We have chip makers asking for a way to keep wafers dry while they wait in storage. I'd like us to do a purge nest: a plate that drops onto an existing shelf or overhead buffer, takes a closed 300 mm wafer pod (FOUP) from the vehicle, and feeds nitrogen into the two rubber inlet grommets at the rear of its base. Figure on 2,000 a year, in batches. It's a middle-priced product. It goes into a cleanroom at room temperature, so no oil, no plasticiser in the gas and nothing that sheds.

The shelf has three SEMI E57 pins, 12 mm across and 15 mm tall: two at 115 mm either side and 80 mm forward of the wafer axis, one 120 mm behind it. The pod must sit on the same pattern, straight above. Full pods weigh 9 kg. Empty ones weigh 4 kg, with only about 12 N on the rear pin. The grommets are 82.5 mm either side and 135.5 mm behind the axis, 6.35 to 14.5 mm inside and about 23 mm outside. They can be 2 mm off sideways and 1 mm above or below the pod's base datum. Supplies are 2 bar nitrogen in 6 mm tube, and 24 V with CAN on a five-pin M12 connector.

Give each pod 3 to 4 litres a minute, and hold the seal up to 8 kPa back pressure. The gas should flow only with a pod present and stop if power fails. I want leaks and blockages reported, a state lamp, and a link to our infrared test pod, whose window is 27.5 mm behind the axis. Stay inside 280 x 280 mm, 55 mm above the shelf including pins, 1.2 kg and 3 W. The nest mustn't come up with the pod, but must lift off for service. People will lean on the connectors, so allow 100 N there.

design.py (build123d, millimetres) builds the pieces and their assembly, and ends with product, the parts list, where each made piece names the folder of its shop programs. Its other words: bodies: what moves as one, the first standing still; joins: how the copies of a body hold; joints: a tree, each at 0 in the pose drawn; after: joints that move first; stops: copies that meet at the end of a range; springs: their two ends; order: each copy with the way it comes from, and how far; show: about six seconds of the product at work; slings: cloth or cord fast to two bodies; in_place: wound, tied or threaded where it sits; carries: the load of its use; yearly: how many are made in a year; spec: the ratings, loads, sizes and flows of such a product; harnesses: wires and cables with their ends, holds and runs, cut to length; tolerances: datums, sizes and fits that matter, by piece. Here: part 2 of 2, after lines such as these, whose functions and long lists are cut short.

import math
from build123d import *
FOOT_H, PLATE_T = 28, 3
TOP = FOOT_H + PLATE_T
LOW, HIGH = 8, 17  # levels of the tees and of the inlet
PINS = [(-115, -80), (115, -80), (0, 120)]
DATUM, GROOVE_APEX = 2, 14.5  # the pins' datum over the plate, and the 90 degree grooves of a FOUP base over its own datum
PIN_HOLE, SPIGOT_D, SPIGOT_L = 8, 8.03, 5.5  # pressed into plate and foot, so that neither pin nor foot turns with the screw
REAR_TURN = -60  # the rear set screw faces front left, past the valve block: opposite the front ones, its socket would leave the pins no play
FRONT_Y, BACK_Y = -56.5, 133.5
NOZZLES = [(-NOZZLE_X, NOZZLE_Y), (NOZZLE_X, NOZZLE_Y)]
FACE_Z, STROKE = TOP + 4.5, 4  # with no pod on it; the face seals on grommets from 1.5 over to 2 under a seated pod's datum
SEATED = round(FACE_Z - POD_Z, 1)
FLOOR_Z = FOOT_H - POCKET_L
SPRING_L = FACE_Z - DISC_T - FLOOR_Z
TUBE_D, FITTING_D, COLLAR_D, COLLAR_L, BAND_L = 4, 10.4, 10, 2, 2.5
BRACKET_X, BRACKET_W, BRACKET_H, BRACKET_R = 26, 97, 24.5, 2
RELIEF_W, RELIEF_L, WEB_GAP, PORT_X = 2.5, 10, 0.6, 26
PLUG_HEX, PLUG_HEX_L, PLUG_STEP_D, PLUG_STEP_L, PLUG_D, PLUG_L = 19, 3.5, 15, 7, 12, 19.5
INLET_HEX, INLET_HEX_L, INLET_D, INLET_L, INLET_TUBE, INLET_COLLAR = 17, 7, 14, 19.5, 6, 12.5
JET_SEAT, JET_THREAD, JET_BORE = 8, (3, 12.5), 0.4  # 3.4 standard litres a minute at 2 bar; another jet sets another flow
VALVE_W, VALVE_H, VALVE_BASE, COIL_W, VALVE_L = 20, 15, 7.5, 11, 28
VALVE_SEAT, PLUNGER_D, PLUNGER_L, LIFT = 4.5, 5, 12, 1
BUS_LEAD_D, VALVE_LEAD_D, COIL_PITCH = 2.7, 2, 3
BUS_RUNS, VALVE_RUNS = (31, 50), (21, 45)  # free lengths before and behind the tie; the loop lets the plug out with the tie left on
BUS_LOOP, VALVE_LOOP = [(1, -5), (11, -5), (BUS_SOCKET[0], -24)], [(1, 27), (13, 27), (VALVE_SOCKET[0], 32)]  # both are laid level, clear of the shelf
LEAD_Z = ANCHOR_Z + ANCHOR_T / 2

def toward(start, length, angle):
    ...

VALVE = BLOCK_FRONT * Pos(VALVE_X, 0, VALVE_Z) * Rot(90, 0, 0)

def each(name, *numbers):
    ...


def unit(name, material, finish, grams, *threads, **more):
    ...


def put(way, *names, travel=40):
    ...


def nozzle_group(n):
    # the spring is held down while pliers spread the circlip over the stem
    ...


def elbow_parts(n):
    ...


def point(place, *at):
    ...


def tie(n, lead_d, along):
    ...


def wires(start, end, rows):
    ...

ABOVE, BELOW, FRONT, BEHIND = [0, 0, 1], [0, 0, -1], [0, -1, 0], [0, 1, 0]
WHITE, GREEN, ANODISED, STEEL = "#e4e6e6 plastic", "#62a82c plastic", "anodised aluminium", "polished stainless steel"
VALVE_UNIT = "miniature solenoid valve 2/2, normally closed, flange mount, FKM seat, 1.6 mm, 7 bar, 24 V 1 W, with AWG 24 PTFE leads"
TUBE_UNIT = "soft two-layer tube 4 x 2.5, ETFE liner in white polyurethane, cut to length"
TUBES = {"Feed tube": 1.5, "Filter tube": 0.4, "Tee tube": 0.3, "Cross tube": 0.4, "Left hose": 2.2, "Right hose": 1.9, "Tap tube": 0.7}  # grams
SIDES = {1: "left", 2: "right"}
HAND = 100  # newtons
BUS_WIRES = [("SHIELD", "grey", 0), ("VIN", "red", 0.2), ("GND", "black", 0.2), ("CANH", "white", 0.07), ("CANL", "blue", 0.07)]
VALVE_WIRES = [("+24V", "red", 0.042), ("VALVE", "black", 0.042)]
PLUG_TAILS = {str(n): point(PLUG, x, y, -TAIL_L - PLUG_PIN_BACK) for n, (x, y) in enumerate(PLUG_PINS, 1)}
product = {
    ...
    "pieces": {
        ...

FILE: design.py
        "Valve": unit(VALVE_UNIT, "pps", "black plastic", 16),
        "Valve plunger": unit(VALVE_UNIT, "stainless steel 430", "stainless steel", 2),
        # the tap lies behind the filter and is open to both nozzles, whose springs can hold 175 kPa under a pod with blocked ports
        "Pressure sensor": unit("gauge pressure sensor MPXV5050GP, 0 to 50 kPa, bears 200 kPa, 5 V, SOP-8 with side barb", "pps", "black plastic", 1.5),
        **{name: unit(TUBE_UNIT, "TPU", WHITE, grams, flexible=True, tube=TUBE_D) for name, grams in TUBES.items()},
    },
    "bodies": {
        "base": ["Plate-1"],
        **{f"{side} nozzle": [f"Nozzle-{n}", f"Centring cone-{n}", f"Circlip-{n}", *elbow_parts(n)] for n, side in SIDES.items()},
        "plunger": ["Valve plunger-1"],
    },
    "joins": [
        *[[f"Pin-{n}", seat, "press"] for n in (1, 2, 3) for seat in ("Plate-1", f"Foot-{n}")],
        ["Pane-1", "Plate-1", "glue"],
        ["Pressure sensor-1", "Board-1", "solder"],
        ["Tap tube-1", "Pressure sensor-1", "press"],
        ["Bus plug insert-1", "Bus plug-1", "press"],
        ["Bus plug pins-1", "Bus plug insert-1", "press"],
        *[[collar, "Gas inlet-1", "snap"] for collar in each("Gas inlet collar", 1, 2)],
        # a collet holds a stem or tube by its teeth and lets go when its collar is pressed; the tubes snap into the clips
        ["Reducer-1", "Gas inlet collar-2", "press"],
        *[[f"{tube}-1", grip, "clamp"] for tube, grips in {
            "Feed tube": ["Reducer collar-1", "Elbow collar-3", "Tube clip-3", "Tube clip-4"],
            "Filter tube": ["Elbow collar-4", "Filter collar-2"],
            "Tee tube": ["Filter collar-1", "Tee collar-3"],
            "Cross tube": ["Tee collar-2", "Tee collar-4"],
            "Left hose": ["Tee collar-1", "Tube clip-1", "Elbow collar-1"],
            "Right hose": ["Tee collar-5", "Tube clip-2", "Elbow collar-2"],
            "Tap tube": ["Tee collar-6"],
        }.items() for grip in grips],
    ],
    "joints": [
        # a nozzle has no guide: once seated it also shifts 2.5 mm any way or tilts 3 degrees with the grommet, and its cone centres and levels it again
        *[{"name": f"{side} sink", "type": "slide", "on": "base", "moves": f"{side} nozzle", "at": [*NOZZLES[n - 1], FACE_Z], "axis": BELOW, "range": [0, STROKE]} for n, side in SIDES.items()],
        {"name": "valve", "type": "slide", "on": "base", "moves": "plunger", "at": list((VALVE * Pos(0, 0, VALVE_SEAT)).position), "axis": FRONT, "range": [0, LIFT]},
    ],
    "stops": [
        *[{"joint": f"{side} sink", "at": at, "between": [f"{piece}-{n}", f"Nozzle frame-{n}"]} for n, side in SIDES.items() for at, piece in ((0, "Centring cone"), (STROKE, "Nozzle"))],
        *[{"joint": "valve", "at": at, "between": ["Valve plunger-1", "Valve-1"]} for at in (0, LIFT)],
    ],
    "springs": [{"copy": f"Spring-{n}", "from": ["base", [*NOZZLES[n - 1], FLOOR_Z]], "to": [f"{side} nozzle", [*NOZZLES[n - 1], FLOOR_Z + SPRING_L]]} for n, side in SIDES.items()],
    "slings": [[f"{side.title()} hose-1", "base", f"{side} nozzle"] for side in SIDES.values()],  # hoses that bend freely and never come taut
    "harnesses": [
        # the bus lead's crimped housing passes the bracket's hole and the plug's nut; it is plugged while the tees are not yet in the hand's way
        {"name": "Bus lead", "after": "Bracket screw-2",
         "ends": {"plug": {"on": "Bus plug pins-1", "by": "lead", "at": PLUG_TAILS["5"], "out": BEHIND, "pins": PLUG_TAILS}, "J1": {"board": "Board-1", "ref": "J1"}},
         "holds": {"tie": tie(1, BUS_LEAD_D, BEHIND)},
         "runs": [{"via": ["plug", BUS_RUNS[0], "tie", BUS_RUNS[1], *[[x, y, LEAD_Z] for x, y in BUS_LOOP], "J1"], "cover": "twisted"}],
         "wires": wires("plug", "J1", BUS_WIRES)},
        {"name": "Valve lead", "after": "Block screw-4",
         "ends": {"coil": {"on": "Valve-1", "by": "lead", "at": point(VALVE, 0, 0, VALVE_L), "out": FRONT, "row": [1, 0, 0], "pitch": COIL_PITCH}, "J2": {"board": "Board-1", "ref": "J2"}},
         "holds": {"tie": tie(2, VALVE_LEAD_D, FRONT)},
         "runs": [{"via": ["coil", VALVE_RUNS[0], "tie", VALVE_RUNS[1], *[[x, y, LEAD_Z] for x, y in VALVE_LOOP], "J2"], "cover": "twisted"}],
         "wires": wires("coil", "J2", VALVE_WIRES)},
    ],
    "order": [
        {"put": ["Plate-1"]},
        put(ABOVE, *each("Pin", 1, 2, 3)),
        put(BELOW, *each("Foot", 1, 2, 3)),
        put(BELOW, *each("Pin screw", 1, 2, 3)),
        put(FRONT, *each("Set screw", 1, 2), travel=10),
        put([*toward((0, 0), 1, REAR_TURN - 90), 0], "Set screw-3", travel=10),
        *[step for n in SIDES for step in (nozzle_group(n), put(BELOW, f"@nozzle {n}"))],
        put(ABOVE, *each("Frame screw", 1, 2, 3, 4, 5, 6)),
        put(BELOW, *each("Frame nut", 1, 2, 3, 4, 5, 6)),
        put(BELOW, "Pane-1"),
        put(ABOVE, *each("Board screw", 1, 2, 3, 4)),
        put(BELOW, *each("Board spacer", 1, 2, 3, 4)),
        {"group": "board", "steps": [{"put": ["Board-1"]}, put(BELOW, "Pressure sensor-1")]},
        put(BELOW, "@board"),
        put(BELOW, *each("Board nut", 1, 2), *each("Pillar", 1, 2)),
        *[put(BELOW, f"{name}-{n}") for n in (1, 2) for name in ("Tie anchor", "Anchor screw")],
        {"group": "connectors", "steps": [
            {"put": ["Bracket-1"]},
            put(FRONT, "Bus plug-1", "Bus plug insert-1", "Bus plug pins-1"),
            put(BEHIND, "Bus plug nut-1"),
            put(FRONT, "Gas inlet-1", *each("Gas inlet collar", 1, 2)),
            put(BEHIND, "Gas inlet nut-1"),
            put(BEHIND, "Reducer-1", "Reducer collar-1"),
        ]},
        put(BELOW, "@connectors"),
        put(ABOVE, *each("Bracket screw", 1, 2)),
        {"group": "gas train", "steps": [
            {"put": ["Valve block-1"]},
            put([1, 0, 0], "Jet-1"),
            put([1, 0, 0], *elbow_parts(3)),
            put([-1, 0, 0], *elbow_parts(4)),
            put(FRONT, *each("Valve seal", 1, 2)),
            put(FRONT, "Valve-1", "Valve plunger-1"),
            put(FRONT, *each("Valve screw", 1, 2)),
            put(FRONT, "Filter tube-1"),
            put(FRONT, "Filter-1", *each("Filter collar", 1, 2)),
            put(FRONT, "Tee tube-1"),
            put(FRONT, "Tee-1", *each("Tee band", 1, 2, 3), *each("Tee collar", 1, 2, 3)),
            put([1, 0, 0], "Cross tube-1"),
            put([1, 0, 0], "Tee-2", *each("Tee band", 4, 5, 6), *each("Tee collar", 4, 5, 6)),
        ]},
        put(BELOW, *each("Long spacer", 1, 2, 3, 4, 5, 6), *each("Short spacer", 1, 2)),
        put(BELOW, "@gas train"),
        put(BELOW, *each("Tube clip", 1, 2, 3, 4)),
        put(BELOW, *each("Tee screw", 1, 2), *each("Post screw", 1, 2, 3, 4, 5, 6)),
        put(ABOVE, *each("Block screw", 1, 2, 3, 4)),
        *[{"put": [f"{tube}-1"], "in_place": "threaded"} for tube in ("Feed tube", "Left hose", "Right hose", "Tap tube")],  # bent by hand, pushed in at both ends and snapped into the clips
    ],
    "show": [
        {"move": {"left sink": SEATED, "right sink": SEATED}, "seconds": 1.5},
        {"move": {"valve": LIFT}, "seconds": 0.5},
        {"light": True, "seconds": 2},
        {"move": {"valve": 0}, "seconds": 0.5},
        {"move": {"left sink": 0, "right sink": 0}, "seconds": 1.5},
    ],
    "tolerances": {"Plate": {"features": [{"at": [x, y, PLATE_T / 2], "d": PIN_HOLE, "size": "H7", "position": 0.1} for x, y in PINS]}},  # SEMI E57
    "carries": [{"on": each("Pin", 1, 2, 3), "newtons": 90}],
    "spec": {
        "wafer": 300, "grams": 1040, "volts": 24, "watts": 2, "bar": 2, "range_c": [15, 35], "meets": ["N2"],
        "wetted": [*[f"{name}-1" for name in ("Gas inlet", "Reducer", "Valve block", "Jet", "Valve", "Valve plunger", "Pressure sensor", "Filter", *TUBES)],
                   *each("Tee", 1, 2), *each("Elbow stud", 1, 2, 3, 4), *each("Elbow", 1, 2, 3, 4), *each("Valve seal", 1, 2), *each("Nozzle", 1, 2)],
        "loads": [{"on": "Bus plug-1", "newtons": HAND, "way": BELOW, "at": [BRACKET_X - PORT_X, FRONT_Y - PLUG_L + 1, HIGH + PLUG_D / 2]},
                  {"on": "Gas inlet-1", "newtons": HAND, "way": FRONT}, {"on": "Nozzle frame-1", "newtons": HAND, "way": BELOW}, {"on": "Pin-1", "newtons": HAND, "way": BEHIND}],
        # of a load port the nest has only the three pins; the grommets' place follows no standard
        "mates": [["Pin-1", "load port", [0, 0, TOP + DATUM], ABOVE], ["Bus plug-1", "M12x1"], ["Gas inlet-1", "push-in 6", [BRACKET_X + PORT_X, FRONT_Y - INLET_L - COLLAR_L, HIGH], FRONT],
                  *[[nozzle, "pod purge grommet"] for nozzle in each("Nozzle", 1, 2)], *[[foot, "shelf pin socket"] for foot in each("Foot", 1, 2, 3)]],
        "flows": [{"of": "nitrogen", "bar": 2, "in": [BRACKET_X + PORT_X, FRONT_Y - INLET_L + 4, HIGH], "out": [x, y, FACE_Z - 2],
                   "open": {"valve": LIFT}, "shut": {"valve": 0}, "bore": JET_BORE} for x, y in NOZZLES],
    },
}
